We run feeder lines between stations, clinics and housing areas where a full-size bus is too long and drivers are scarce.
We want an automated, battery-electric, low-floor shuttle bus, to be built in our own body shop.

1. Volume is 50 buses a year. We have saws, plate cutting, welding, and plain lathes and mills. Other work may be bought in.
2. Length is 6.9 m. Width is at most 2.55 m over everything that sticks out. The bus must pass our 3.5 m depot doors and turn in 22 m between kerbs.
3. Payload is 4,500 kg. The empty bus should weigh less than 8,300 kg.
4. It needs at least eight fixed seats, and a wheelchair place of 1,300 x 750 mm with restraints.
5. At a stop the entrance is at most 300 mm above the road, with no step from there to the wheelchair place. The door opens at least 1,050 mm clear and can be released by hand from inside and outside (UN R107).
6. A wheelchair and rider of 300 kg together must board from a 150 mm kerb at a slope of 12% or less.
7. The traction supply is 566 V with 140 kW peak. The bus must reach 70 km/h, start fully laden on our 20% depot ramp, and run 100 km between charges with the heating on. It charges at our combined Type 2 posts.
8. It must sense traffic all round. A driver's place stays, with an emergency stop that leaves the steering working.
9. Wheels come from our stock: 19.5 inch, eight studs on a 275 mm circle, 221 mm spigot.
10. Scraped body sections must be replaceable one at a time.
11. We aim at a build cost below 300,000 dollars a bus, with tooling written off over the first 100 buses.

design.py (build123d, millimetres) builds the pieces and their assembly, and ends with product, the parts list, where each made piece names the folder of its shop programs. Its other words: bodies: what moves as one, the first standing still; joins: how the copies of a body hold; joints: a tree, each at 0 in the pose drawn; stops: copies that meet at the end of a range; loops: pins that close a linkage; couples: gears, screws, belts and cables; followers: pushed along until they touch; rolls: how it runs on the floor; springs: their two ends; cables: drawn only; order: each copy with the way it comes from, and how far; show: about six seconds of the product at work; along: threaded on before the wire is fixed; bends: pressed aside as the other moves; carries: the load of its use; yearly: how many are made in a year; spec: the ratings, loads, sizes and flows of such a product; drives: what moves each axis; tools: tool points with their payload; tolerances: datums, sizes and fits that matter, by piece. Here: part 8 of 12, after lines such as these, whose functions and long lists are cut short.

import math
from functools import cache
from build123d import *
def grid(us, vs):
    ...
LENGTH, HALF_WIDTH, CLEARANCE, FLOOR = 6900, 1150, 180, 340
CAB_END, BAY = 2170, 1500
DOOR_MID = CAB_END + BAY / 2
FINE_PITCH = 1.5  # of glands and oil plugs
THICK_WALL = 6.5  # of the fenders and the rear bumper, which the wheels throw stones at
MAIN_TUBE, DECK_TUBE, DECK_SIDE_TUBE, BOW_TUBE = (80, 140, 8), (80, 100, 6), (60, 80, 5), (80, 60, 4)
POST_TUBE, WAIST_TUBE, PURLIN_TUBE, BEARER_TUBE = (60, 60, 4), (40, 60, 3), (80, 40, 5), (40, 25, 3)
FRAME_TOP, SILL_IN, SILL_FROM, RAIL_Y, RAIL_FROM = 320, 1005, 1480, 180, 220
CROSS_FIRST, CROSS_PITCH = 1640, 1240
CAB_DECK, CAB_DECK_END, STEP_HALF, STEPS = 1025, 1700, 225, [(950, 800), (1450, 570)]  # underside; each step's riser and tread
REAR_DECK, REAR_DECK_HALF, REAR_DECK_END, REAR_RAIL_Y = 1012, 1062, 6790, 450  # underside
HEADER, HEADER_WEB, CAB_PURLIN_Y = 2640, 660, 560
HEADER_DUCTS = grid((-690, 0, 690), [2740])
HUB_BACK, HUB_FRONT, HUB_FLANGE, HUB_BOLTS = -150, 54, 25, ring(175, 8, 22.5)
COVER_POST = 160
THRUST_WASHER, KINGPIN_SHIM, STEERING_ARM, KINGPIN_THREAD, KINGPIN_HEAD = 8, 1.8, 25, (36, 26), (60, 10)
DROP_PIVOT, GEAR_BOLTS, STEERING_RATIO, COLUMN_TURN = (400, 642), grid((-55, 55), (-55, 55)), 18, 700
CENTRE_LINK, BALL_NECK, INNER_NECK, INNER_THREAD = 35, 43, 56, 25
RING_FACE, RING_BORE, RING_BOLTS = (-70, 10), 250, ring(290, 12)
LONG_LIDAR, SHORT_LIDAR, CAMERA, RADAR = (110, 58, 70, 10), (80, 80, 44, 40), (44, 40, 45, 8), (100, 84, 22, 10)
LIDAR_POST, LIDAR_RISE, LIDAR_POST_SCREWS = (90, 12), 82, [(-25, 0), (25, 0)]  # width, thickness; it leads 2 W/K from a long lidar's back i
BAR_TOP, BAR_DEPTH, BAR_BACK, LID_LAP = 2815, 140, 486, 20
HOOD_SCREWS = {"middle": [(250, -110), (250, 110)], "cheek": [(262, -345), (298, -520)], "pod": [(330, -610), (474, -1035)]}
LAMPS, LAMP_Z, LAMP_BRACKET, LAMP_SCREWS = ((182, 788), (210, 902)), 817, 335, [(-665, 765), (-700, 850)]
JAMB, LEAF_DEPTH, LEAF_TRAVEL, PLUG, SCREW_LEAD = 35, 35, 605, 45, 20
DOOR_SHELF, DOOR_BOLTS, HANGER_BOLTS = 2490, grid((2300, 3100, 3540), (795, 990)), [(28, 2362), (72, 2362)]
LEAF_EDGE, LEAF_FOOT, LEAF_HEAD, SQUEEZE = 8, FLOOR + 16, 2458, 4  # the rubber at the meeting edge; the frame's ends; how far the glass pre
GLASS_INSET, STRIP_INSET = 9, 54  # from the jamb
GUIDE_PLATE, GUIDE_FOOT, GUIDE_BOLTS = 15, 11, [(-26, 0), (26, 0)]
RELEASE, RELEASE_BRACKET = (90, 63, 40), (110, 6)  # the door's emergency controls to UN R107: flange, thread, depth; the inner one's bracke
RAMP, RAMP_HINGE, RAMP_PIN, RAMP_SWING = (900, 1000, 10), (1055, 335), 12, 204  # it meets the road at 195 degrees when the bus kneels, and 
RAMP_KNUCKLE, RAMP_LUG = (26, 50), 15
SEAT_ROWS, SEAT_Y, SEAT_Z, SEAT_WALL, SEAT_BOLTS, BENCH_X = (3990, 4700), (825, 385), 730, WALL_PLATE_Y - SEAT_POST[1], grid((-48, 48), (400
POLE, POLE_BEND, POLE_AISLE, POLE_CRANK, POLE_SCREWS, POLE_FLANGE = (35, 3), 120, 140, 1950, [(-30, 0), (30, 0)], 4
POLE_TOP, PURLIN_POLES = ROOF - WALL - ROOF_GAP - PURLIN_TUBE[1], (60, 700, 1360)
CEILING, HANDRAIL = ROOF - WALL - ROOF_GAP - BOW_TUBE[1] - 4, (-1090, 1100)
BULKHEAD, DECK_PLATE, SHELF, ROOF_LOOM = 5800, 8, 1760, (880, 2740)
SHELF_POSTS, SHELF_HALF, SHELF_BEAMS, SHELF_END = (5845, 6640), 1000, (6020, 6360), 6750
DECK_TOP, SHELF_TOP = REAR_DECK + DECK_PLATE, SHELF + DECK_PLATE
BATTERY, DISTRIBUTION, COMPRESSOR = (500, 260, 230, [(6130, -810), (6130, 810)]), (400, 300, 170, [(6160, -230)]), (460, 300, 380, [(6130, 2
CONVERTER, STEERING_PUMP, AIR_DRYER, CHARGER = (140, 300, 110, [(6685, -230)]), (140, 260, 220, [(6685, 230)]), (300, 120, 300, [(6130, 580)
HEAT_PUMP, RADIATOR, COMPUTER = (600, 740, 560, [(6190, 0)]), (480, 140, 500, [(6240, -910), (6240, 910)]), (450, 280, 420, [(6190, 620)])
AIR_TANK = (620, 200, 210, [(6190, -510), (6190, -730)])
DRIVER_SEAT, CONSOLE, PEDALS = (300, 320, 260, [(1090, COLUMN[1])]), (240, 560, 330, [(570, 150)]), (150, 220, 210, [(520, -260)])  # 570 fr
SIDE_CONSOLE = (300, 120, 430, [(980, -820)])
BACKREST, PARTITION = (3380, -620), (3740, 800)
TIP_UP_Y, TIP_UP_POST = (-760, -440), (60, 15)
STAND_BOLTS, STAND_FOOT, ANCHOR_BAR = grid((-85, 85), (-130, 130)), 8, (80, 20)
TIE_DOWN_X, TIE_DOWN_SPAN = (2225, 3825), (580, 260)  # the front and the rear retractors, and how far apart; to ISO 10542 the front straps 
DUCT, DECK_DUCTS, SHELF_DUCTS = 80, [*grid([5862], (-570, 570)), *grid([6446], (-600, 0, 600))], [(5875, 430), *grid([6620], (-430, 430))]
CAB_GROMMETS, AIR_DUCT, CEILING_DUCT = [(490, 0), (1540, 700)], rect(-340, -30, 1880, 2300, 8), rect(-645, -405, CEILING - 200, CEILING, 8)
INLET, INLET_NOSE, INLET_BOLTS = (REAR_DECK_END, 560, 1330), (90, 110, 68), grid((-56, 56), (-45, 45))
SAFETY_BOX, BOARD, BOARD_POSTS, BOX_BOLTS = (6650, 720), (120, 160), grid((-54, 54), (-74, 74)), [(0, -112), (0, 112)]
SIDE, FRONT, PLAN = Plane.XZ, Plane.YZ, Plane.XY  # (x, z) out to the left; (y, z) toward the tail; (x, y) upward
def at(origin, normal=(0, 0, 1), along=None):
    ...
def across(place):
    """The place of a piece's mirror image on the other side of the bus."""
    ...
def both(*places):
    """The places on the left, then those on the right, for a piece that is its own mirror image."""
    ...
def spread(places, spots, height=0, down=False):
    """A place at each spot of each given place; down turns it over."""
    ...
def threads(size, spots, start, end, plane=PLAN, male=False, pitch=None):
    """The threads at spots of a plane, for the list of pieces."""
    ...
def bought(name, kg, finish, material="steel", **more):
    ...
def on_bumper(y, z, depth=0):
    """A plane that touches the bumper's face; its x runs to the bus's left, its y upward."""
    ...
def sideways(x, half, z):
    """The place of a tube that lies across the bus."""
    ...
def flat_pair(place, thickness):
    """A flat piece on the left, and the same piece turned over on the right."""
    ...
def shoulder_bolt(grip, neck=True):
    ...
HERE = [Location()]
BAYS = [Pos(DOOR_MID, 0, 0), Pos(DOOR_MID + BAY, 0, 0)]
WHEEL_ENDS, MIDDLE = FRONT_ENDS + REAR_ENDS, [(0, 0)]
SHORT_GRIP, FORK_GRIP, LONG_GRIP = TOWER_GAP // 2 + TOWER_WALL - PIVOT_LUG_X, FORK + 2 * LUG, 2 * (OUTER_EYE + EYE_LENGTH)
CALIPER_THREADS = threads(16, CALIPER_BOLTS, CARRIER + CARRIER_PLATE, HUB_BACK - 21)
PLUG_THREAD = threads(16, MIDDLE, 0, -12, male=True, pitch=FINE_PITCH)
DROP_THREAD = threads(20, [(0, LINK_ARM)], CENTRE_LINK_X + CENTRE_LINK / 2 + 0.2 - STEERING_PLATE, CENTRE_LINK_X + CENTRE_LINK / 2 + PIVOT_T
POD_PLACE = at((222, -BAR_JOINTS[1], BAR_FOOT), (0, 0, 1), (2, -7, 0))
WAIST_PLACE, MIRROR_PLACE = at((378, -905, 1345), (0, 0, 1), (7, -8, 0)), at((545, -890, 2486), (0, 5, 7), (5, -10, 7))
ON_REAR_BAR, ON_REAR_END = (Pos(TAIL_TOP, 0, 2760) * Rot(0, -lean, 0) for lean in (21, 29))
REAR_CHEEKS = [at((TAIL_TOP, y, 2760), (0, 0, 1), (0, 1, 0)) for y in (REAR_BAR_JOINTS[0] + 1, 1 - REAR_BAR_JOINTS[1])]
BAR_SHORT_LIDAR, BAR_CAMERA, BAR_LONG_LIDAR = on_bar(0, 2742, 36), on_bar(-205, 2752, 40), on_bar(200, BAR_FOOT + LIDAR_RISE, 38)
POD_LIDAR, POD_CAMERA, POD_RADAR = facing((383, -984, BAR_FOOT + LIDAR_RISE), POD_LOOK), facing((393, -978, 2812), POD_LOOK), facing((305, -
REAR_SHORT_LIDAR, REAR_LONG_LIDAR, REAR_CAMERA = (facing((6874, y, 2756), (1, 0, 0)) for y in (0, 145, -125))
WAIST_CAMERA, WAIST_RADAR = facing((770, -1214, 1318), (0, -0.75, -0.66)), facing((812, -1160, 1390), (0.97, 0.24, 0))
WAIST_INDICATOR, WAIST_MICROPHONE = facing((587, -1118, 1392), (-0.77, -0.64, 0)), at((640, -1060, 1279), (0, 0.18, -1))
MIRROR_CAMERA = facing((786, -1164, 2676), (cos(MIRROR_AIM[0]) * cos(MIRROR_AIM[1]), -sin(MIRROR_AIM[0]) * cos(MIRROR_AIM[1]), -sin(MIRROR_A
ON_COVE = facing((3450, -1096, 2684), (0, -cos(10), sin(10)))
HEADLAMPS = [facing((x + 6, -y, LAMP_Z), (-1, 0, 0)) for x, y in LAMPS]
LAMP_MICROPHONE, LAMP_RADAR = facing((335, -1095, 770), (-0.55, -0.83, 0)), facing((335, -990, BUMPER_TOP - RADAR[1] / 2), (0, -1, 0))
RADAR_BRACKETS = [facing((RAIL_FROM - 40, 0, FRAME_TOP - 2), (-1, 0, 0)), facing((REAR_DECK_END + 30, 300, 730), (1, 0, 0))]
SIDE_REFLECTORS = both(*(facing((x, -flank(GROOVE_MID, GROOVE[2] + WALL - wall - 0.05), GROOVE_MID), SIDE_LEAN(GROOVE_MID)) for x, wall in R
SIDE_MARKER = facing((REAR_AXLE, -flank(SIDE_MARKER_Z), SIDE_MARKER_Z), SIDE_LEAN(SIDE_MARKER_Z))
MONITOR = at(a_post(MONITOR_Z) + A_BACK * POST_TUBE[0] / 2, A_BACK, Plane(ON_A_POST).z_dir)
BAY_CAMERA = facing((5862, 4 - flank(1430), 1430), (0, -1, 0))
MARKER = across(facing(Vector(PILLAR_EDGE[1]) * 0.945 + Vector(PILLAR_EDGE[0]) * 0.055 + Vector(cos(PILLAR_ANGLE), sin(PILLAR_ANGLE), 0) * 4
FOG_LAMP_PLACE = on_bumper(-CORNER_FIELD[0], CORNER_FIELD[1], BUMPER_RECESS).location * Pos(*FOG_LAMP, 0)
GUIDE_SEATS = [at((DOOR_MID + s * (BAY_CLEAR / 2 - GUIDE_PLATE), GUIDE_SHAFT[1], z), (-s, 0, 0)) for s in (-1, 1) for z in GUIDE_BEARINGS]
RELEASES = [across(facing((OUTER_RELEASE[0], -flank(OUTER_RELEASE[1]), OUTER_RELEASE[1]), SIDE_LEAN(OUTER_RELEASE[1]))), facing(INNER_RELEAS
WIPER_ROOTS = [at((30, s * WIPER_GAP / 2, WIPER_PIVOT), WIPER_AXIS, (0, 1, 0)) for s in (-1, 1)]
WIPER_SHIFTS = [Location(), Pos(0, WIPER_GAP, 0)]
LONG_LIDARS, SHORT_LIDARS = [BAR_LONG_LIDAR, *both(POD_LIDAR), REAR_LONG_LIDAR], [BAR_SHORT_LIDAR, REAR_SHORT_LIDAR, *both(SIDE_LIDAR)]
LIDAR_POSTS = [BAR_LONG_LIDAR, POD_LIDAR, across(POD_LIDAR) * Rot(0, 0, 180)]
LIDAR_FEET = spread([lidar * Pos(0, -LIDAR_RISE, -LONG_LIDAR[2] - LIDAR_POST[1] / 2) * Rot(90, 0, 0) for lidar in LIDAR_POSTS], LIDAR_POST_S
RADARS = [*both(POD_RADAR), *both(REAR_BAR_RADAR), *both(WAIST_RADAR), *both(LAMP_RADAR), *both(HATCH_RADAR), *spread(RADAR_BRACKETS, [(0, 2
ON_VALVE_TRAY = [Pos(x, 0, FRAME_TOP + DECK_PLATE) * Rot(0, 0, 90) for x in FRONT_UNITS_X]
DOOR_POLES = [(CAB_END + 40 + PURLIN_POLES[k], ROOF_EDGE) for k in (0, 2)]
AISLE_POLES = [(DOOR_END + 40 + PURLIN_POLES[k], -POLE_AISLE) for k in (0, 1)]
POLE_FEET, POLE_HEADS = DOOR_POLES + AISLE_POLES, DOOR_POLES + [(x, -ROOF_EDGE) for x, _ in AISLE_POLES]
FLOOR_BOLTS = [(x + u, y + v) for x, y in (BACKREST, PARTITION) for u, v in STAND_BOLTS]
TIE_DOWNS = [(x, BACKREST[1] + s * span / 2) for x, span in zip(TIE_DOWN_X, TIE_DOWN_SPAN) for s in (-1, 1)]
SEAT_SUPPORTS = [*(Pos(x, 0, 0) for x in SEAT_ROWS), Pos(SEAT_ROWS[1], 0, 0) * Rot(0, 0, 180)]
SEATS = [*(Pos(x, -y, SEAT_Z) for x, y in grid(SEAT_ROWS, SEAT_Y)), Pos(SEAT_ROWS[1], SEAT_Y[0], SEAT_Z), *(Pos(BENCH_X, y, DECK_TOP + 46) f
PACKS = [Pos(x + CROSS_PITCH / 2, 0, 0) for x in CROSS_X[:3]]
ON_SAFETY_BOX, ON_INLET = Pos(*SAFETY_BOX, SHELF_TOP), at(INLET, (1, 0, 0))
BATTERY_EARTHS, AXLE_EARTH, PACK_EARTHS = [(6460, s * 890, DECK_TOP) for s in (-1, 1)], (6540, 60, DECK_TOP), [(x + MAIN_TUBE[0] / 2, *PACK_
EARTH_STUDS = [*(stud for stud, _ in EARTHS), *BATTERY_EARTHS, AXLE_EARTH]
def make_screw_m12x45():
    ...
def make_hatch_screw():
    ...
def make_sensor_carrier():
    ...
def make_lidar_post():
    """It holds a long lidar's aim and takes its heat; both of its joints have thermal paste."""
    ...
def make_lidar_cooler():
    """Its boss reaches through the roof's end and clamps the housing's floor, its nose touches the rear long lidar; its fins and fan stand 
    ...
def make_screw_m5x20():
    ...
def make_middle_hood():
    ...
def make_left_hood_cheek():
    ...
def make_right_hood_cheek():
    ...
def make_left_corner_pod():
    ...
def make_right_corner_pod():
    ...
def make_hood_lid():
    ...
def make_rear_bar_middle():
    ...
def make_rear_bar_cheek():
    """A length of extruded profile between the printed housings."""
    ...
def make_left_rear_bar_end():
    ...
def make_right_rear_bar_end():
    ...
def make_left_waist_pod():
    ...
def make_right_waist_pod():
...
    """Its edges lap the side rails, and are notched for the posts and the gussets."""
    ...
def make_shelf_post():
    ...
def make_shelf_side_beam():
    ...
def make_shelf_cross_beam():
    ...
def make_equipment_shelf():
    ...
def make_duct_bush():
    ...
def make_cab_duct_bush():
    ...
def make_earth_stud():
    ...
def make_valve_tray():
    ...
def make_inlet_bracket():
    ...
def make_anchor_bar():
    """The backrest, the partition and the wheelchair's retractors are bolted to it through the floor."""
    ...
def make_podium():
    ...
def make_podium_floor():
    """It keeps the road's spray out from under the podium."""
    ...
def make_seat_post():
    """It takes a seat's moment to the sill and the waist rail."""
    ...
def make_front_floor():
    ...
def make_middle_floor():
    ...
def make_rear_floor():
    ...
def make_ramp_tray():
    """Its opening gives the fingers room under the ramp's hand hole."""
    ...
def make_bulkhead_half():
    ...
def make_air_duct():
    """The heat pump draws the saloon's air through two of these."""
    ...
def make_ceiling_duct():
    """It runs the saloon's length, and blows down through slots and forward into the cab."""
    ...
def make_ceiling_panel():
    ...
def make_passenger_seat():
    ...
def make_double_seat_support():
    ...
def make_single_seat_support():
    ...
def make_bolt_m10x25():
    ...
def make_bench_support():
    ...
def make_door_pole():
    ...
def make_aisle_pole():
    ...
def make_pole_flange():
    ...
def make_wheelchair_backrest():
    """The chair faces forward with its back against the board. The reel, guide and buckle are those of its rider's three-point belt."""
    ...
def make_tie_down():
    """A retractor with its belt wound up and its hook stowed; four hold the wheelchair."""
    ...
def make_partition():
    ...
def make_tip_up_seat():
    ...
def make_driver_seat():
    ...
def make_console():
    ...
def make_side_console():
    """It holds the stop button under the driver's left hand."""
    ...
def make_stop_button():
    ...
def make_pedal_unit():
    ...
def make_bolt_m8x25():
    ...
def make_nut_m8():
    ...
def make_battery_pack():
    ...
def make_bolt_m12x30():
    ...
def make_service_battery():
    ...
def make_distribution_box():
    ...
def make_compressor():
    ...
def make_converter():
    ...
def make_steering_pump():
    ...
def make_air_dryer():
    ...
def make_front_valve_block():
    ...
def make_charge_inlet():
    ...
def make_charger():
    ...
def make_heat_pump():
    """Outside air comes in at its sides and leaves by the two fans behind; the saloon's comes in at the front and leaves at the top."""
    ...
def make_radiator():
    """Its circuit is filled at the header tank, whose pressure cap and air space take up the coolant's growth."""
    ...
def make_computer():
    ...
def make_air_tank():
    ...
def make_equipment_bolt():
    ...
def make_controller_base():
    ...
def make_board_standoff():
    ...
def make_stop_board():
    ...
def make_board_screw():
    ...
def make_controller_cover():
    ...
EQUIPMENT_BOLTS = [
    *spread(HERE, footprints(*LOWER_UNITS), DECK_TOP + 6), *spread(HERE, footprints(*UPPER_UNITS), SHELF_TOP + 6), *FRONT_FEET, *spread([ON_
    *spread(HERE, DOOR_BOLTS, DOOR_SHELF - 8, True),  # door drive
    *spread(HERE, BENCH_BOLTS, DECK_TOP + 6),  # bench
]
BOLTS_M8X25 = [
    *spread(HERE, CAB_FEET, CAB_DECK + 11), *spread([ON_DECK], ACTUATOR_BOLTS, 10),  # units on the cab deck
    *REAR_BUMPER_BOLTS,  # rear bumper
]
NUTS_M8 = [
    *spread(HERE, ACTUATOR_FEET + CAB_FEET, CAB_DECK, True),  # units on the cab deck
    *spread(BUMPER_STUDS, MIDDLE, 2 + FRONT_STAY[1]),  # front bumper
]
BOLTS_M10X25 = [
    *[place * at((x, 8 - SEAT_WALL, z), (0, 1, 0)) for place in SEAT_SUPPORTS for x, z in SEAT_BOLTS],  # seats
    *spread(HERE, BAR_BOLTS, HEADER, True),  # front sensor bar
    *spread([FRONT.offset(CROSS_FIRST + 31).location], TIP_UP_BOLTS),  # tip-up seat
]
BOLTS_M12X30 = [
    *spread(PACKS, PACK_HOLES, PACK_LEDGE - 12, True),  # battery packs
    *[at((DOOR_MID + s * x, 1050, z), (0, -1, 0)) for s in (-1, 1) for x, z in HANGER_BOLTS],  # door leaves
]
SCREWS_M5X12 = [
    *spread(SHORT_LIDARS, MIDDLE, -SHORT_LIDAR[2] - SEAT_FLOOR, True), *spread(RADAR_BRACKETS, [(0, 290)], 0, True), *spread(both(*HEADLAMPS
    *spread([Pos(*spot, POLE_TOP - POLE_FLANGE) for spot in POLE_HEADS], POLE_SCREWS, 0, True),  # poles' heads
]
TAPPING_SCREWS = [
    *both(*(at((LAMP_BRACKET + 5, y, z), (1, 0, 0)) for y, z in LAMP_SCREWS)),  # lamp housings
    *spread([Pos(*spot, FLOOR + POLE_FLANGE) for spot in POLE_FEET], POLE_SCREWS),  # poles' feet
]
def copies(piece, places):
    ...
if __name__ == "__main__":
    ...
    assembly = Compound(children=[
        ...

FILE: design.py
        Pos(0, 0, HEADER + 10) * make_sensor_carrier(),  # Sensor carrier-1
        Location() * make_middle_hood(),  # Middle hood-1
        Location() * make_left_hood_cheek(),  # Left hood cheek-1
        Location() * make_right_hood_cheek(),  # Right hood cheek-1
        POD_PLACE * make_left_corner_pod(),  # Left corner pod-1
        across(POD_PLACE) * make_right_corner_pod(),  # Right corner pod-1
        Pos(0, 0, BAR_TOP) * make_hood_lid(),  # Hood lid-1
        *copies(make_tapping_screw(), [at((x, s * y, HEADER + 10), (0, 0, -1)) for spots in HOOD_SCREWS.values() for x, y in spots if y < 0 for s in (-1, 1)]),  # Tapping screw
        ON_REAR_BAR * make_rear_bar_middle(),  # Rear bar middle-1
        *copies(make_rear_bar_cheek(), REAR_CHEEKS),  # Rear bar cheek
        ON_REAR_END * make_left_rear_bar_end(),  # Left rear bar end-1
        across(ON_REAR_END) * make_right_rear_bar_end(),  # Right rear bar end-1
        WAIST_PLACE * make_left_waist_pod(),  # Left waist pod-1
        across(WAIST_PLACE) * make_right_waist_pod(),  # Right waist pod-1
        Location() * make_left_waist_fin(),  # Left waist fin-1
        Location() * make_right_waist_fin(),  # Right waist fin-1
        MIRROR_PLACE * make_left_mirror_arm(),  # Left mirror arm-1
        across(MIRROR_PLACE) * make_right_mirror_arm(),  # Right mirror arm-1
        ON_COVE * make_left_lidar_pod(),  # Left lidar pod-1
        across(ON_COVE) * make_right_lidar_pod(),  # Right lidar pod-1
        Location() * make_left_lamp_housing(),  # Left lamp housing-1
        Location() * make_right_lamp_housing(),  # Right lamp housing-1
        Location() * make_left_lamp_cowl(),  # Left lamp cowl-1
        Location() * make_right_lamp_cowl(),  # Right lamp cowl-1
        *copies(make_lamp_bracket(), flat_pair(FRONT.offset(LAMP_BRACKET).location, 5)),  # Lamp bracket
        *copies(make_tapping_screw(), TAPPING_SCREWS),  # Tapping screw
        Location() * make_left_bumper_corner(),  # Left bumper corner-1
        Location() * make_right_bumper_corner(),  # Right bumper corner-1
        Location() * make_corner_absorber_set(),  # Corner absorber set-1
        *copies(make_radar_bracket(), RADAR_BRACKETS),  # Radar bracket
        *copies(make_long_lidar(), LONG_LIDARS),  # Long lidar
        *copies(make_lidar_post(), spread(LIDAR_POSTS, MIDDLE, -LONG_LIDAR[2] - LIDAR_POST[1])),  # Lidar post
        REAR_LONG_LIDAR * Pos(0, 0, -LONG_LIDAR[2]) * make_lidar_cooler(),  # Lidar cooler-1
        *copies(make_screw_m5x20(), [*spread(LONG_LIDARS, MIDDLE, -LONG_LIDAR[2] - LIDAR_POST[1], True), *spread(LIDAR_FEET, MIDDLE, 10)]),  # Screw M5x20
        *copies(make_short_lidar(), SHORT_LIDARS),  # Short lidar
        *copies(make_screw_m5x12(), SCREWS_M5X12),  # Screw M5x12
        *copies(make_camera(), [BAR_CAMERA, REAR_CAMERA, *both(POD_CAMERA), *both(MIRROR_CAMERA)]),  # Camera
        *copies(make_side_camera(), [*both(WAIST_CAMERA), *both(BAY_CAMERA)]),  # Side camera
        *copies(make_radar(), RADARS),  # Radar
        *copies(make_microphone(), [*both(WAIST_MICROPHONE), *both(LAMP_MICROPHONE)]),  # Microphone
        *copies(make_headlamp(), both(*HEADLAMPS)),  # Headlamp
        *copies(make_side_indicator(), both(WAIST_INDICATOR)),  # Side indicator
        *copies(make_fog_lamp(), both(FOG_LAMP_PLACE)),  # Fog lamp
        *copies(make_marker_lamp(), both(MARKER)),  # Marker lamp
        *copies(make_side_marker(), both(SIDE_MARKER)),  # Side marker
        *copies(make_side_reflector(), SIDE_REFLECTORS),  # Side reflector
        *copies(make_mirror_monitor(), both(MONITOR)),  # Mirror monitor
        on_bumper(0, 392, 30).location * make_towing_cap(),  # Towing cap-1
        Location() * make_door_seal(),  # Door seal-1

        *copies(make_guide_plate(), spread(GUIDE_SEATS, MIDDLE, -GUIDE_PLATE)),  # Guide plate
        *copies(make_guide_bearing(), GUIDE_SEATS),  # Guide bearing
        Location() * make_front_door_guide(),  # Front door guide-1
        Location() * make_rear_door_guide(),  # Rear door guide-1
        *copies(make_bolt_m8x25(), spread(GUIDE_SEATS, GUIDE_BOLTS, GUIDE_FOOT)),  # Bolt M8x25
        Pos(0, 0, DOOR_SHELF) * make_door_shelf(),  # Door shelf-1
        Location() * make_door_drive_base(),  # Door drive base-1
        Location() * make_outer_door_track(),  # Outer door track-1
        Location() * make_inner_door_track(),  # Inner door track-1
        Location() * make_door_carriage(),  # Door carriage-1
        Location() * make_door_motor(),  # Door motor-1
        *copies(make_emergency_release(), RELEASES),  # Emergency release
        *copies(make_release_nut(), [place * Pos(0, 0, -wall) * Rot(180, 0, 0) for place, wall in zip(RELEASES, (THICK_WALL + 0.04, RELEASE_BRACKET[1]))]),  # Release nut
        RELEASES[1] * Pos(0, 0, -RELEASE_BRACKET[1]) * make_release_bracket(),  # Release bracket-1
        Location() * make_door_screw(),  # Door screw-1
        Location() * make_front_hanger(),  # Front hanger-1
        Location() * make_rear_hanger(),  # Rear hanger-1
        Location() * make_front_leaf_frame(),  # Front leaf frame-1
        *copies(make_leaf_glass(), [Location(), Pos(LEAF_EDGE + BAY / 2 - JAMB - GLASS_INSET, 0, 0)]),  # Leaf glass
        *copies(make_wear_strip(), [Location(), Pos(LEAF_EDGE + BAY / 2 - JAMB - STRIP_INSET, 0, 0)]),  # Wear strip
        Location() * make_front_leaf_rubber(),  # Front leaf rubber-1
        Location() * make_rear_leaf_frame(),  # Rear leaf frame-1
        Location() * make_rear_leaf_rubber(),  # Rear leaf rubber-1
        Pos(DOOR_MID, RAMP_HINGE[0], RAMP_HINGE[1] - RAMP[2] / 2) * make_ramp(),  # Ramp-1
        *copies(make_ramp_knuckle(), [at((DOOR_MID + s * RAMP[0] / 2, *RAMP_HINGE), (-s, 0, 0)) for s in (-1, 1)]),  # Ramp knuckle
        *copies(make_ramp_lug(), [Pos(DOOR_MID + x, *RAMP_HINGE) * FRONT.location for x in (-RAMP[0] / 2 - 1 - RAMP_LUG, RAMP[0] / 2 + 1)]),  # Ramp lug
        *copies(make_ramp_pin(), [at((DOOR_MID + s * (RAMP[0] / 2 - 44), *RAMP_HINGE), (s, 0, 0)) for s in (-1, 1)]),  # Ramp pin
        Location() * make_wiper_motor(),  # Wiper motor-1
        *copies(make_wiper_spindle(), WIPER_ROOTS),  # Wiper spindle
        *copies(make_wiper_arm(), WIPER_SHIFTS),  # Wiper arm
        Location() * make_wiper_blade(),  # Wiper blade-1
        Location() * make_wiper_rubber(),  # Wiper rubber-1
        *copies(make_cab_heel_wall(), flat_pair(FRONT.offset(CROSS_FIRST + 22).location, 3)),  # Cab heel wall
        *copies(make_tip_up_post(), [Pos(0, y, 0) * FRONT.offset(CROSS_FIRST + 22 - TIP_UP_POST[1]).location for y in TIP_UP_Y]),  # Tip up post
        Pos(0, 0, REAR_DECK) * make_rear_deck(),  # Rear deck-1
        *copies(make_shelf_post(), [at((x, y, DECK_TOP), (0, 1, 0), (0, 0, 1)) for x, y in grid(SHELF_POSTS, (-SHELF_HALF, SHELF_HALF))]),  # Shelf post
        *copies(make_shelf_side_beam(), both(Pos(SHELF_POSTS[0] + WAIST_TUBE[0] / 2, -SHELF_HALF, SHELF - DECK_SIDE_TUBE[1] / 2))),  # Shelf side beam
        *copies(make_shelf_cross_beam(), [sideways(x, SHELF_HALF - DECK_SIDE_TUBE[0] / 2, SHELF - DECK_SIDE_TUBE[1] / 2) for x in SHELF_BEAMS]),  # Shelf cross beam
        Pos(0, 0, SHELF) * make_equipment_shelf(),  # Equipment shelf-1
        *copies(make_duct_bush(), [*spread(HERE, DECK_DUCTS, DECK_TOP), *spread(HERE, SHELF_DUCTS, SHELF_TOP)]),  # Duct bush
        *copies(make_cab_duct_bush(), [*spread(HERE, CAB_GROMMETS, CAB_DECK, True), *spread([FRONT.offset(HEADER_WEB).location], HEADER_DUCTS)]),  # Cab duct bush
        *copies(make_earth_stud(), [*map(Pos, EARTH_STUDS), *(at(stud, (1, 0, 0)) for stud in PACK_EARTHS)]),  # Earth stud
        Pos(0, 0, FRAME_TOP) * make_valve_tray(),  # Valve tray-1
        ON_INLET * Pos(0, 0, -DECK_PLATE) * make_inlet_bracket(),  # Inlet bracket-1
        *copies(make_anchor_bar(), spread(HERE, [*grid([0], sorted({y for _, y in FLOOR_BOLTS})), *((-CROSS_PITCH, y) for _, y in TIE_DOWNS[:2])], FRAME_TOP - ANCHOR_BAR[1])),  # Anchor bar
        Pos(0, -1000, 0) * make_podium(),  # Podium-1
        Pos(0, 0, FRAME_TOP) * make_podium_floor(),  # Podium floor-1
        *copies(make_seat_post(), [place * SIDE.offset(SEAT_WALL).location for place in SEAT_SUPPORTS]),  # Seat post
        Pos(0, 0, FRAME_TOP) * make_front_floor(),  # Front floor-1
        Pos(0, 0, FRAME_TOP) * make_middle_floor(),  # Middle floor-1
        Pos(0, 0, FRAME_TOP) * make_rear_floor(),  # Rear floor-1
        Pos(0, 0, FRAME_TOP) * make_ramp_tray(),  # Ramp tray-1
        *copies(make_bulkhead_half(), flat_pair(FRONT.offset(BULKHEAD).location, 12)),  # Bulkhead half
        *copies(make_air_duct(), both(Pos(BULKHEAD, (AIR_DUCT[0][0] + AIR_DUCT[2][0]) / 2, (AIR_DUCT[0][1] + AIR_DUCT[2][1]) / 2))),  # Air duct
        *copies(make_ceiling_duct(), both(Pos(BULKHEAD, (CEILING_DUCT[0][0] + CEILING_DUCT[2][0]) / 2, (CEILING_DUCT[0][1] + CEILING_DUCT[2][1]) / 2))),  # Ceiling duct
        *copies(make_ceiling_panel(), spread(BAYS, MIDDLE, CEILING)),  # Ceiling panel
        *copies(make_passenger_seat(), SEATS),  # Passenger seat
        *copies(make_double_seat_support(), SEAT_SUPPORTS[:2]),  # Double seat support
        SEAT_SUPPORTS[2] * make_single_seat_support(),  # Single seat support-1
        *copies(make_bolt_m10x25(), BOLTS_M10X25),  # Bolt M10x25
        Pos(0, 0, DECK_TOP) * make_bench_support(),  # Bench support-1
        *copies(make_door_pole(), spread(HERE, DOOR_POLES, FLOOR + POLE_FLANGE)),  # Door pole
        *copies(make_aisle_pole(), spread(HERE, AISLE_POLES, FLOOR + POLE_FLANGE)),  # Aisle pole
        *copies(make_pole_flange(), [Pos(*spot, z) for pair in zip(POLE_FEET, POLE_HEADS) for spot, z in zip(pair, (FLOOR, POLE_TOP - POLE_FLANGE))]),  # Pole flange
        Pos(*BACKREST, FLOOR) * make_wheelchair_backrest(),  # Wheelchair backrest-1
        Pos(*PARTITION, FLOOR) * make_partition(),  # Partition-1
        *copies(make_tie_down(), [Pos(x, y, FLOOR) * Rot(0, 0, 180 * (x == TIE_DOWN_X[1])) for x, y in TIE_DOWNS]),  # Tie down
        *copies(make_screw_m12x45(), spread(HERE, FLOOR_BOLTS + TIE_DOWNS, FLOOR + STAND_FOOT)),  # Screw M12x45
        Pos(CROSS_FIRST + 25, 0, 0) * make_tip_up_seat(),  # Tip up seat-1
        *copies(make_driver_seat(), spread(HERE, DRIVER_SEAT[3], CAB_DECK + 5)),  # Driver seat
        *copies(make_console(), spread(HERE, CONSOLE[3], CAB_DECK + 5)),  # Console
        *copies(make_side_console(), spread(HERE, SIDE_CONSOLE[3], CAB_DECK + 5)),  # Side console
        Pos(*SIDE_CONSOLE[3][0], CAB_DECK + 5 + SIDE_CONSOLE[2]) * make_stop_button(),  # Stop button-1
        *copies(make_pedal_unit(), spread(HERE, PEDALS[3], CAB_DECK + 5)),  # Pedal unit
        *copies(make_bolt_m8x25(), BOLTS_M8X25),  # Bolt M8x25
        *copies(make_nut_m8(), NUTS_M8),  # Nut M8
        *copies(make_battery_pack(), PACKS),  # Battery pack
        *copies(make_bolt_m12x30(), BOLTS_M12X30),  # Bolt M12x30
        *copies(make_service_battery(), spread(HERE, BATTERY[3], DECK_TOP)),  # Service battery
        *copies(make_distribution_box(), spread(HERE, DISTRIBUTION[3], DECK_TOP)),  # Distribution box
        *copies(make_compressor(), spread(HERE, COMPRESSOR[3], DECK_TOP)),  # Compressor
        *copies(make_converter(), spread(HERE, CONVERTER[3], DECK_TOP)),  # Converter
        *copies(make_steering_pump(), spread(HERE, STEERING_PUMP[3], DECK_TOP)),  # Steering pump
        *copies(make_air_dryer(), spread(HERE, AIR_DRYER[3], DECK_TOP)),  # Air dryer
        ON_VALVE_TRAY[1] * make_front_valve_block(),  # Front valve block-1
        ON_INLET * make_charge_inlet(),  # Charge inlet-1
        *copies(make_hatch_screw(), spread([ON_INLET], INLET_BOLTS, 6)),  # Hatch screw
        *copies(make_charger(), spread(HERE, CHARGER[3], DECK_TOP)),  # Charger
        *copies(make_heat_pump(), spread(HERE, HEAT_PUMP[3], SHELF_TOP)),  # Heat pump
        *copies(make_radiator(), [Pos(x, y, SHELF_TOP) * Rot(0, 0, 180 * (y > 0)) for x, y in RADIATOR[3]]),  # Radiator
        *copies(make_computer(), spread(HERE, COMPUTER[3], SHELF_TOP)),  # Computer
        *copies(make_air_tank(), [*spread(HERE, AIR_TANK[3], SHELF_TOP), ON_VALVE_TRAY[0]]),  # Air tank
        *copies(make_equipment_bolt(), EQUIPMENT_BOLTS),  # Equipment bolt
        ON_SAFETY_BOX * make_controller_base(),  # Controller base-1
        *copies(make_board_standoff(), spread([ON_SAFETY_BOX], BOARD_POSTS)),  # Board standoff
        ON_SAFETY_BOX * Pos(0, 0, 10) * make_stop_board(),  # Stop board-1
        *copies(make_board_screw(), spread([ON_SAFETY_BOX], BOARD_POSTS, 11.6)),  # Board screw
        ON_SAFETY_BOX * Pos(0, 0, 3) * make_controller_cover(),  # Controller cover-1
    ])


GREY, DARK, BLACK, YELLOW = "#4a4a4a paint", "#2c2b2a paint", "#151515 paint", "#f2b800 paint"
CHASSIS, TINT = "#232323 paint", "#1c1c1a plastic"
S355, ALUMINIUM, STAINLESS = "structural steel S355", "aluminium 5052-H32", "stainless steel 304"
FRAME_STEEL = {"material": S355, "finish": CHASSIS}

CAST_IRON = {"material": "ductile iron", "finish": CHASSIS}
ALLOY_STEEL = "alloy steel 42CrMo4"
GEAR_STEEL = {"material": "case-hardening steel 16MnCr5", "finish": "steel"}
BRIGHT_STEEL = {"material": S355, "finish": "zinc steel"}
TURNED_ALUMINIUM = {"material": "aluminium 6061-T6", "finish": "aluminium"}
RUBBER = "#1b1b1b rubber"
FRONT_WHEEL, REAR_WHEEL = "steel wheel 8.25 x 19.5 with tyre 285/70 R19.5", "steel wheel 6.75 x 19.5 with tyre 245/70 R19.5"
AIR_SPRING = "air spring 270 with buffer and height sensor, a pneumatic rolling-bellows cylinder, 35 kN at 8 bar"
DAMPER = "telescopic damper with a rebound buffer for 50 kN; front 445, 95 in, 30 out and 50 kN s/m; rear 452, 100 in, 85 out and 10 kN s/m"
ROLL_BAR_UNIT = "anti-roll bar 50 of shot-peened spring steel, with two eyes 56 and two bushed saddles"
RELEASE_UNIT = "emergency door release to UN R107: turn handle with Bowden cable"
STEERING_GEAR, IDLER = "hydraulic recirculating-ball steering gearbox 18 : 1 with lock limiters and drop arm, 3500 N m", "two-armed idler with bracket"
TRACK_ROD, STEERING_COLUMN = "adjustable track rod 547 with two ball joints, the outer one of 44", "steering column with bevel gearbox 1 : 1 and wheel 450"
COLUMN_ACTUATOR = "steering column actuator, two brushless motors with resolvers, 24 V 400 W, 10 N m"
DIAGONAL_ROD = "radius rod 700 with two spherical bearings, 100 kN"
DIFFERENTIAL, TRACTION_MOTOR = "planetary differential 12500 N m", "frameless traction motor 566 V 80 kW, 210 N m, 520 N m peak, with water jacket"
HUB_ROLLERS, SHAFT_ROLLERS = "tapered roller bearing 33016, 80 x 125 x 36", "tapered roller bearing 32310, 50 x 110 x 42"
ROTOR_BALLS, MOTOR_BEARING = "hybrid ball bearing 6310 C3, 50 x 110 x 27, 13000 rpm in oil", "sealed hybrid ball bearing 6209 C3, 45 x 85 x 19, 13000 rpm"
RESOLVER = "frameless resolver 130"

BEAD_STUFF, FOAM = {"finish": "#101010 rubber", "material": "rubber"}, {"finish": "#202020 plastic", "material": "foam"}
DOOR_DRIVE = "two-leaf plug-sliding door drive with left and right lead screw, gear motor 24 V 100 W, holding brake with a release for two Bowden cables, encoder and closed switch"
DOOR_GUIDE = "door guide shaft 25 with two roller arms and two bearings"
DOOR_LEAF = "handed door leaf 710 x 2190, aluminium frame with glass and sensitive edge"
WIPER_MOTOR, WIPER_ARMS = "wiper gear motor 24 V 190 W, 40 N m, with two spindles", "pantograph wiper arm 970 with blade 900"


def tapped_back(size):
    return threads(5, MIDDLE, -size[2], 12 - size[2])

PLYWOOD = {"material": "plywood", "finish": "#6f6a62 paint"}
POLISHED = {"material": STAINLESS, "finish": "stainless steel"}
SEATING, CONSOLE_UNIT = "city bus seating: moulded shells on their support", "driver's side console with two-channel emergency stop button"
CASING = "#8c8f92 paint"

PIECES = {
    "Side panel": {"folder": "side_panel", "material": "ASA", "finish": GREY},
    "Left fender": {"folder": "left_fender", "material": "ASA", "finish": GREY},
    "Right fender": {"folder": "right_fender", "material": "ASA", "finish": GREY},
    "Left pillar foot": {"folder": "left_pillar_foot", "material": "ASA", "finish": GREY},
    "Right pillar foot": {"folder": "right_pillar_foot", "material": "ASA", "finish": GREY},
    "Left pillar cover": {"folder": "left_pillar_cover", "material": "ASA", "finish": GREY},
    "Right pillar cover": {"folder": "right_pillar_cover", "material": "ASA", "finish": GREY},
    "Left cab fairing": {"folder": "left_cab_fairing", "material": "ASA", "finish": YELLOW},
    "Right cab fairing": {"folder": "right_cab_fairing", "material": "ASA", "finish": YELLOW},
    "Cab roof": {"folder": "cab_roof", "material": "ASA", "finish": YELLOW},
    "Left spoiler": {"folder": "left_spoiler", "material": "ASA", "finish": YELLOW},
    "Right spoiler": {"folder": "right_spoiler", "material": "ASA", "finish": YELLOW},
    "Cove": {"folder": "cove", "material": "ASA", "finish": GREY},
    "Left front cove": {"folder": "left_front_cove", "material": "ASA", "finish": GREY},
    "Right front cove": {"folder": "right_front_cove", "material": "ASA", "finish": GREY},
    "Left rear cove": {"folder": "left_rear_cove", "material": "ASA", "finish": GREY},
    "Right rear cove": {"folder": "right_rear_cove", "material": "ASA", "finish": GREY},
    "Rear roof": {"folder": "rear_roof", "material": "ASA", "finish": GREY},
    "Left quarter panel": {"folder": "left_quarter_panel", "material": "ASA", "finish": YELLOW},
    "Right quarter panel": {"folder": "right_quarter_panel", "material": "ASA", "finish": YELLOW},
    "Tail cap": {"folder": "tail_cap", "material": "ASA", "finish": GREY},
    "Rear bumper": {"folder": "rear_bumper", "material": "ASA", "finish": DARK},
    "Nose panel": {"folder": "nose_panel", "material": "ASA", "finish": DARK},
    "Front bumper": {"folder": "front_bumper", "material": "ASA", "finish": DARK},
    "Windscreen": bought("heated laminated windscreen", 47, TINT, "glass"),
    "Saloon pane": bought("toughened tinted pane 1494 x 1554 x 5", 29, TINT, "glass"),
    "Left quarter pane": bought("toughened tinted quarter pane, left", 8.5, TINT, "glass"),
    "Right quarter pane": bought("toughened tinted quarter pane, right", 8.5, TINT, "glass"),
    "Left cab pane": bought("toughened tinted cab pane, left", 20, TINT, "glass"),
    "Right cab pane": bought("toughened tinted cab pane, right", 20, TINT, "glass"),
    "Left pillar pane": bought("toughened black pillar pane, left", 5.5, "#2a2826 paint", "glass"),
    "Right pillar pane": bought("toughened black pillar pane, right", 5.5, "#2a2826 paint", "glass"),
    "Sill": {"folder": "sill", **FRAME_STEEL},
    "Cross member": {"folder": "cross_member", **FRAME_STEEL},
    "Floor duct bush": bought("ribbed cable bush 25 x 82", 0.01, "#202020 plastic", "PA6"),
    "Pack ledge": {"folder": "pack_ledge", **FRAME_STEEL},
    "Fire wall": {"folder": "fire_wall", **FRAME_STEEL},
    "Floor bearer": {"folder": "floor_bearer", **FRAME_STEEL},
    "Front rail": {"folder": "front_rail", **FRAME_STEEL},
    "Bumper beam": {"folder": "bumper_beam", **FRAME_STEEL},
    "Tower plate": {"folder": "tower_plate", **FRAME_STEEL},
    "Tower web": {"folder": "tower_web", **FRAME_STEEL},
    "Pivot lug": {"folder": "pivot_lug", **FRAME_STEEL},
    "Front spring cap": {"folder": "front_spring_cap", **FRAME_STEEL},
    "Steering plate": {"folder": "steering_plate", **FRAME_STEEL},
    "Splash wall": {"folder": "splash_wall", **FRAME_STEEL},
    "Foot plate": {"folder": "foot_plate", **FRAME_STEEL},
    "Bow foot": {"folder": "bow_foot", **FRAME_STEEL},
    "Bow": {"folder": "bow", **FRAME_STEEL},
    "Wall rail": {"folder": "wall_rail", **FRAME_STEEL},
    "Wall plate": {"folder": "wall_plate", **FRAME_STEEL},
    "Handrail": {"folder": "handrail", "material": S355, "finish": YELLOW},
    "Roof bearer": {"folder": "roof_bearer", **FRAME_STEEL},
    "Purlin": {"folder": "purlin", **FRAME_STEEL},
    "Link hanger": {"folder": "link_hanger", **FRAME_STEEL},
    "Deck cross tube": {"folder": "deck_cross_tube", **FRAME_STEEL},
    "Deck side rail": {"folder": "deck_side_rail", **FRAME_STEEL},
    "Rear rail": {"folder": "rear_rail", **FRAME_STEEL},
    "Rear spring cap": {"folder": "rear_spring_cap", **FRAME_STEEL},
    "Heel wall": {"folder": "heel_wall", **FRAME_STEEL},
    "Rear splash wall": {"folder": "rear_splash_wall", **FRAME_STEEL},
    "Rear bow": {"folder": "rear_bow", **FRAME_STEEL},
    "Bow gusset": {"folder": "bow_gusset", **FRAME_STEEL},
    "Rear cant rail": {"folder": "rear_cant_rail", **FRAME_STEEL},
    "Rear purlin": {"folder": "rear_purlin", **FRAME_STEEL},
    "Quarter post": {"folder": "quarter_post", **FRAME_STEEL},
    "Bumper post": {"folder": "bumper_post", **FRAME_STEEL},
    "Bumper hanger": {"folder": "bumper_hanger", **FRAME_STEEL},
    "Left side beam": {"folder": "left_side_beam", **FRAME_STEEL},
    "Right side beam": {"folder": "right_side_beam", **FRAME_STEEL},
    "Floor tie": {"folder": "floor_tie", **FRAME_STEEL},
    "Cowl filler": {"folder": "cowl_filler", **FRAME_STEEL},
    "Cab steps": {"folder": "cab_steps", **FRAME_STEEL},
    "Step cheek": {"folder": "step_cheek", **FRAME_STEEL},
    "Cab deck": {"folder": "cab_deck", **FRAME_STEEL},
    "Left a post": {"folder": "left_a_post", **FRAME_STEEL},
    "Right a post": {"folder": "right_a_post", **FRAME_STEEL},
    "Left b post": {"folder": "left_b_post", **FRAME_STEEL},
    "Right b post": {"folder": "right_b_post", **FRAME_STEEL},
    "Roof web": {"folder": "roof_web", **FRAME_STEEL},
    "Left cab rail": {"folder": "left_cab_rail", **FRAME_STEEL},
    "Right cab rail": {"folder": "right_cab_rail", **FRAME_STEEL},
    "Cab waist": {"folder": "cab_waist", **FRAME_STEEL},
    "Cowl tie": {"folder": "cowl_tie", **FRAME_STEEL},
    "Header tie": {"folder": "header_tie", **FRAME_STEEL},
    "Cowl plate": {"folder": "cowl_plate", **FRAME_STEEL},
    "Header plate": {"folder": "header_plate", **FRAME_STEEL},
    "Header web": {"folder": "header_web", **FRAME_STEEL},
    "Cab purlin": {"folder": "cab_purlin", **FRAME_STEEL},
    "Spindle": {"folder": "spindle", "material": ALLOY_STEEL, "finish": "steel"},
    "Carrier plate": {"folder": "carrier_plate", **FRAME_STEEL},
    "Front carrier plate": {"folder": "front_carrier_plate", **FRAME_STEEL},
    "Bolt M20x45": {"bought": "ISO4017 M20x45"},
    "Hub": {"folder": "hub", **CAST_IRON},
    "Front hub": {"folder": "front_hub", **CAST_IRON},
    "Front cone spacer": {"folder": "front_cone_spacer", "material": "steel C45", "finish": "steel"},
    "Rear cone spacer": {"folder": "rear_cone_spacer", "material": "steel C45", "finish": "steel"},
    "Axle bearing cup": bought(HUB_ROLLERS, 0.5, "steel"),
    "Axle bearing cone": bought(HUB_ROLLERS, 1.1, "steel"),
    "Hub seal": bought("cassette seal 110 x 140 x 13", 0.25, RUBBER, "rubber NBR"),
    "Wheel stud": bought("wheel stud M20 x 1.5 x 79 with knurled neck, 10.9", 0.26, "zinc steel", threads=threads(20, MIDDLE, -HUB_FLANGE, -79, male=True, pitch=1.5)),
    "Brake disc": bought("vented brake disc 377 x 45 with toothed speed ring", 24, "cast iron", "cast iron"),
    "Screw M16x40": {"bought": "ISO4762 M16x40"},
    "Hub nut": bought("self-locking axle nut M75 x 2", 0.3, "steel", threads=threads(75, MIDDLE, 0, 13, pitch=2)),
    "Front caliper": bought("air disc brake caliper with pads, service chamber and wheel speed sensor", 25, "#3a3a3a paint", threads=CALIPER_THREADS),
    "Rear caliper": bought("air disc brake caliper with pads, spring-brake chamber 16/24 and wheel speed sensor", 32, "#3a3a3a paint", threads=CALIPER_THREADS),
    "Half shaft": {"folder": "half_shaft", "material": ALLOY_STEEL, "finish": "steel"},
    "Drive plate": {"folder": "drive_plate", "material": ALLOY_STEEL, "finish": CHASSIS},
    "Hub cap": {"folder": "hub_cap", **BRIGHT_STEEL},
    "Hub ring": {"bought": "ORING 125x3", "material": "rubber NBR"},
    "Drive plate bolt": {"bought": "ISO4017 M16x80"},
    "Front rim": bought(FRONT_WHEEL, 30, "#2a2a2a paint"),
    "Front tyre": bought(FRONT_WHEEL, 42, RUBBER, "rubber NR"),
    "Rear rim": bought(REAR_WHEEL, 26, "#2a2a2a paint"),
    "Rear tyre": bought(REAR_WHEEL, 34, RUBBER, "rubber NR"),

    "Wheel nut": bought("wheel nut M20 x 1.5 with pressure plate", 0.12, "zinc steel", threads=threads(20, MIDDLE, 0, 25, pitch=1.5)),
    "Cover post": bought("hexagon spacer M12 x 160, male and female", 0.45, "aluminium", "aluminium", threads=[*threads(12, MIDDLE, 0, -13, male=True), *threads(12, MIDDLE, COVER_POST, COVER_POST - 20)]),
    "Wheel cover": {"folder": "wheel_cover", "material": "ASA", "finish": "#3b3a38 plastic"},
    "Cover bolt": bought("wheel cover centre bolt M12 with locking patch and domed head 56", 0.15, "chrome", "aluminium", threads=threads(12, MIDDLE, 0, -16.5, male=True)),
    "Left knuckle": {"folder": "left_knuckle", "material": ALLOY_STEEL, "finish": "steel"},
    "Right knuckle": {"folder": "right_knuckle", "material": ALLOY_STEEL, "finish": "steel"},
    "Steering arm": {"folder": "steering_arm", **FRAME_STEEL},
    "Steering arm screw": {"bought": "ISO4762 M20x110"},
    "Dowel": bought("hardened dowel pin ISO 8734, 16 m6 x 40", 0.063, "steel"),
    "Kingpin bush": bought("self-lubricating bronze bush 45 x 50 x 50", 0.15, "bronze", "phosphor bronze"),
    "Left trunnion": {"folder": "left_trunnion", "material": "steel C45", "finish": "zinc steel"},
    "Right trunnion": {"folder": "right_trunnion", "material": "steel C45", "finish": "zinc steel"},
    "Thrust washer": bought("sealed thrust bearing 45 x 80 x 8", 0.25, "bronze"),
    "Kingpin shim": bought("shim ring 45 x 66 x 1.8", 0.03, "steel"),
    "Kingpin": {"folder": "kingpin", "material": ALLOY_STEEL, "finish": "steel"},
    "Kingpin nut": bought("self-locking nut M36 x 1.5, low, class 10", 0.23, "zinc steel", threads=threads(KINGPIN_THREAD[0], MIDDLE, 3, 23, pitch=FINE_PITCH)),
    "Kingpin screw": {"bought": "ISO4026 M12x20"},
    "Lower wishbone": {"folder": "lower_wishbone", **FRAME_STEEL},
    "Upper wishbone": {"folder": "upper_wishbone", **FRAME_STEEL},
    "Wishbone eye": {"folder": "wishbone_eye", **FRAME_STEEL},
    "Damper lug": {"folder": "damper_lug", **FRAME_STEEL},
    "Wishbone bush": bought("self-lubricating flanged bush 24 x 32 x 50", 0.19, "bronze", "phosphor bronze"),
    "Inner pivot bolt": shoulder_bolt(SHORT_GRIP),
    "Pivot nut": {"bought": "ISO7040 M20"},
    "Outer pivot bolt": shoulder_bolt(LONG_GRIP, neck=False),
    "Spring plate": bought(AIR_SPRING, 2, "zinc steel"),
    "Spring bellows": bought(AIR_SPRING, 2.5, RUBBER, "rubber CR"),
    "Spring piston": bought(AIR_SPRING, 3.5, "aluminium", "aluminium", threads=threads(16, MIDDLE, 0, 30)),
    "Front spring buffer": bought(AIR_SPRING, 1.4, RUBBER, "rubber NR"),
    "Rear spring buffer": bought(AIR_SPRING, 1.1, RUBBER, "rubber NR"),
    "Bolt M16x35": {"bought": "ISO4017 M16x35"},
    "Front damper rod": bought(DAMPER, 1.8, "chrome"),
    "Rubber bush": bought("rubber bush 24 x 56 on a steel sleeve 79, 6 degrees of tilt, 80 kN", 0.35, RUBBER, "rubber NR"),
    "Damper tube": bought(DAMPER, 4, BLACK),
    "Damper rod": bought(DAMPER, 1.9, "chrome"),
    "Fork bolt": shoulder_bolt(FORK_GRIP),
    "Steering gear case": bought(STEERING_GEAR, 19, "#3a3a3a paint", "cast iron", threads=threads(16, GEAR_BOLTS, 0, -35, FRONT)),
    "Drop arm": bought(STEERING_GEAR, 8.5, "#3a3a3a paint", threads=DROP_THREAD),
    "Steering worm": bought(STEERING_GEAR, 2.8, "steel"),
    "Idler bracket": bought(IDLER, 9, "#3a3a3a paint", "cast iron", threads=threads(16, GEAR_BOLTS, 0, -35, FRONT)),
    "Idler arm": bought(IDLER, 6, "#3a3a3a paint", threads=DROP_THREAD),
    "Centre link": {"folder": "centre_link", **FRAME_STEEL},
    "Centre link bush": bought("self-lubricating bronze bush 22 x 25 x 35", 0.04, "bronze", "phosphor bronze"),
    "Track rod": bought(TRACK_ROD, 2.6, BLACK),
    "Ball stud": bought(TRACK_ROD, 0.7, "steel", threads=threads(20, MIDDLE, -BALL_NECK - 23, -BALL_NECK - 52, male=True)),
    "Inner ball stud": bought(TRACK_ROD, 0.55, "steel", threads=threads(20, MIDDLE, -INNER_NECK, INNER_THREAD - INNER_NECK)),
    "Column actuator": bought(COLUMN_ACTUATOR, 6.5, "aluminium", "aluminium", threads=threads(8, [(0, -52), (0, 52)], 80, 60)),
    "Actuator rotor": bought(COLUMN_ACTUATOR, 1.2, "steel"),
    "Column housing": bought(STEERING_COLUMN, 4, BLACK, "aluminium"),
    "Column shaft": bought(STEERING_COLUMN, 2.4, "steel"),
    "Steering wheel": bought(STEERING_COLUMN, 3.2, "#161616 plastic"),
    "Gear case": {"folder": "gear_case", **CAST_IRON},
    "Case cord": bought("O-ring 700 x 4", 0.04, RUBBER, "rubber NBR"),
    "Oil plug": bought("screw plug M16 x 1.5 with sealing ring", 0.03, "zinc steel", threads=PLUG_THREAD),
    "Breather": bought("gearbox breather M16 x 1.5 with sealing ring", 0.05, "brass", "brass", threads=PLUG_THREAD),
    "Oil union": bought("hose union M16 x 1.5 with sealing ring", 0.07, "zinc steel", threads=PLUG_THREAD),
    "Oil pump": bought("electric gear oil pump 24 V 60 W, 4 l/min, with strainer", 1.1, "aluminium", "aluminium"),
    "Cage shim": bought("shim ring DIN 988 100 x 125 x 1, picked to preload the bearing", 0.03, "steel"),
    "Shaft shim": bought("shim ring DIN 988 90 x 110 x 1, picked to set the bearing's preload or play", 0.02, "steel"),
    "Differential cage": bought(DIFFERENTIAL, 31, "steel", threads=threads(16, RING_BOLTS, RING_FACE[0], RING_FACE[0] - 22)),
    "Side gear": bought(DIFFERENTIAL, 2.8, "steel"),
    "Ring gear": {"folder": "ring_gear", **GEAR_STEEL},
    "Ring gear bolt": {"bought": "ISO4017 M16x100"},
    "Final pinion shaft": {"folder": "final_pinion_shaft", **GEAR_STEEL},
    "Middle pinion shaft": {"folder": "middle_pinion_shaft", **GEAR_STEEL},
    "Motor shaft": {"folder": "motor_shaft", **GEAR_STEEL},
    "Wheel key": bought("parallel key DIN 6885 A 18 x 11 x 56", 0.08, "steel"),
    "Second wheel": {"folder": "second_wheel", **GEAR_STEEL},
    "First wheel": {"folder": "first_wheel", **GEAR_STEEL},
    "Shaft bearing cone": bought(SHAFT_ROLLERS, 1.2, "steel"),
    "Shaft bearing cup": bought(SHAFT_ROLLERS, 0.7, "steel"),
    "Rotor bearing inner": bought(ROTOR_BALLS, 0.5, "steel"),
    "Rotor bearing outer": bought(ROTOR_BALLS, 0.5, "steel"),
    "Screw M12x45": {"bought": "ISO4762 M12x45"},
    "Motor seal": bought("high-speed radial shaft seal 50 x 70 x 10 with PTFE lip, 40 m/s", 0.05, RUBBER, "rubber FKM"),
    "Case end cap": bought("sealing end cap 70 x 10", 0.04, RUBBER, "rubber NBR"),
    "Motor housing": {"folder": "motor_housing", **FRAME_STEEL},
    "Motor foot": {"folder": "motor_foot", **FRAME_STEEL},
    "Motor stator": bought(TRACTION_MOTOR, 33, "copper"),
    "Rotor key": bought("parallel key DIN 6885 A 14 x 9 x 100", 0.1, "steel"),
    "Motor rotor": bought(TRACTION_MOTOR, 20, "steel"),
    "Resolver rotor": bought(RESOLVER, 0.6, "steel"),
    "Resolver stator": bought(RESOLVER, 0.65, "copper"),
    "Motor bearing inner": bought(MOTOR_BEARING, 0.2, "steel"),
    "Motor bearing outer": bought(MOTOR_BEARING, 0.22, "steel"),
    "Motor end shield": {"folder": "motor_end_shield", **TURNED_ALUMINIUM},
    "Motor gland": bought("screened cable gland M25 x 1.5, long thread", 0.07, "chrome", "brass", threads=threads(25, MIDDLE, 0, -12, male=True, pitch=FINE_PITCH)),
    "Resolver gland": bought("screened cable gland M12 x 1.5, long thread", 0.015, "chrome", "brass", threads=threads(12, MIDDLE, 0, -12, male=True, pitch=FINE_PITCH)),
    "Motor vent": bought("pressure-equalising vent M12 x 1.5, IP69K", 0.012, "chrome", "brass", threads=threads(12, MIDDLE, 0, -12, male=True, pitch=FINE_PITCH)),
    "Motor foot ring": {"bought": "ORING 158x3", "material": "rubber NBR"},
    "End shield ring": {"bought": "ORING 240x3", "material": "rubber NBR"},
    "Wave spring": bought("wave spring washer 74 x 84 for bearing 6209, 400 N at 3 high", 0.006, "steel", "spring steel", flexible=True),
    "Inverter": bought("traction inverter 566 V 140 kW 300 A, water-cooled, with safe torque off", 11, "aluminium", "aluminium"),
    "Inverter screw": {"bought": "ISO4762 M12x120"},
    "Axle flange": {"folder": "axle_flange", **FRAME_STEEL},
    "Flange ring": {"bought": "ORING 100x3", "material": "rubber NBR"},
    "Axle tube": {"folder": "axle_tube", **FRAME_STEEL},
    "Axle bracket": {"folder": "axle_bracket", **FRAME_STEEL},
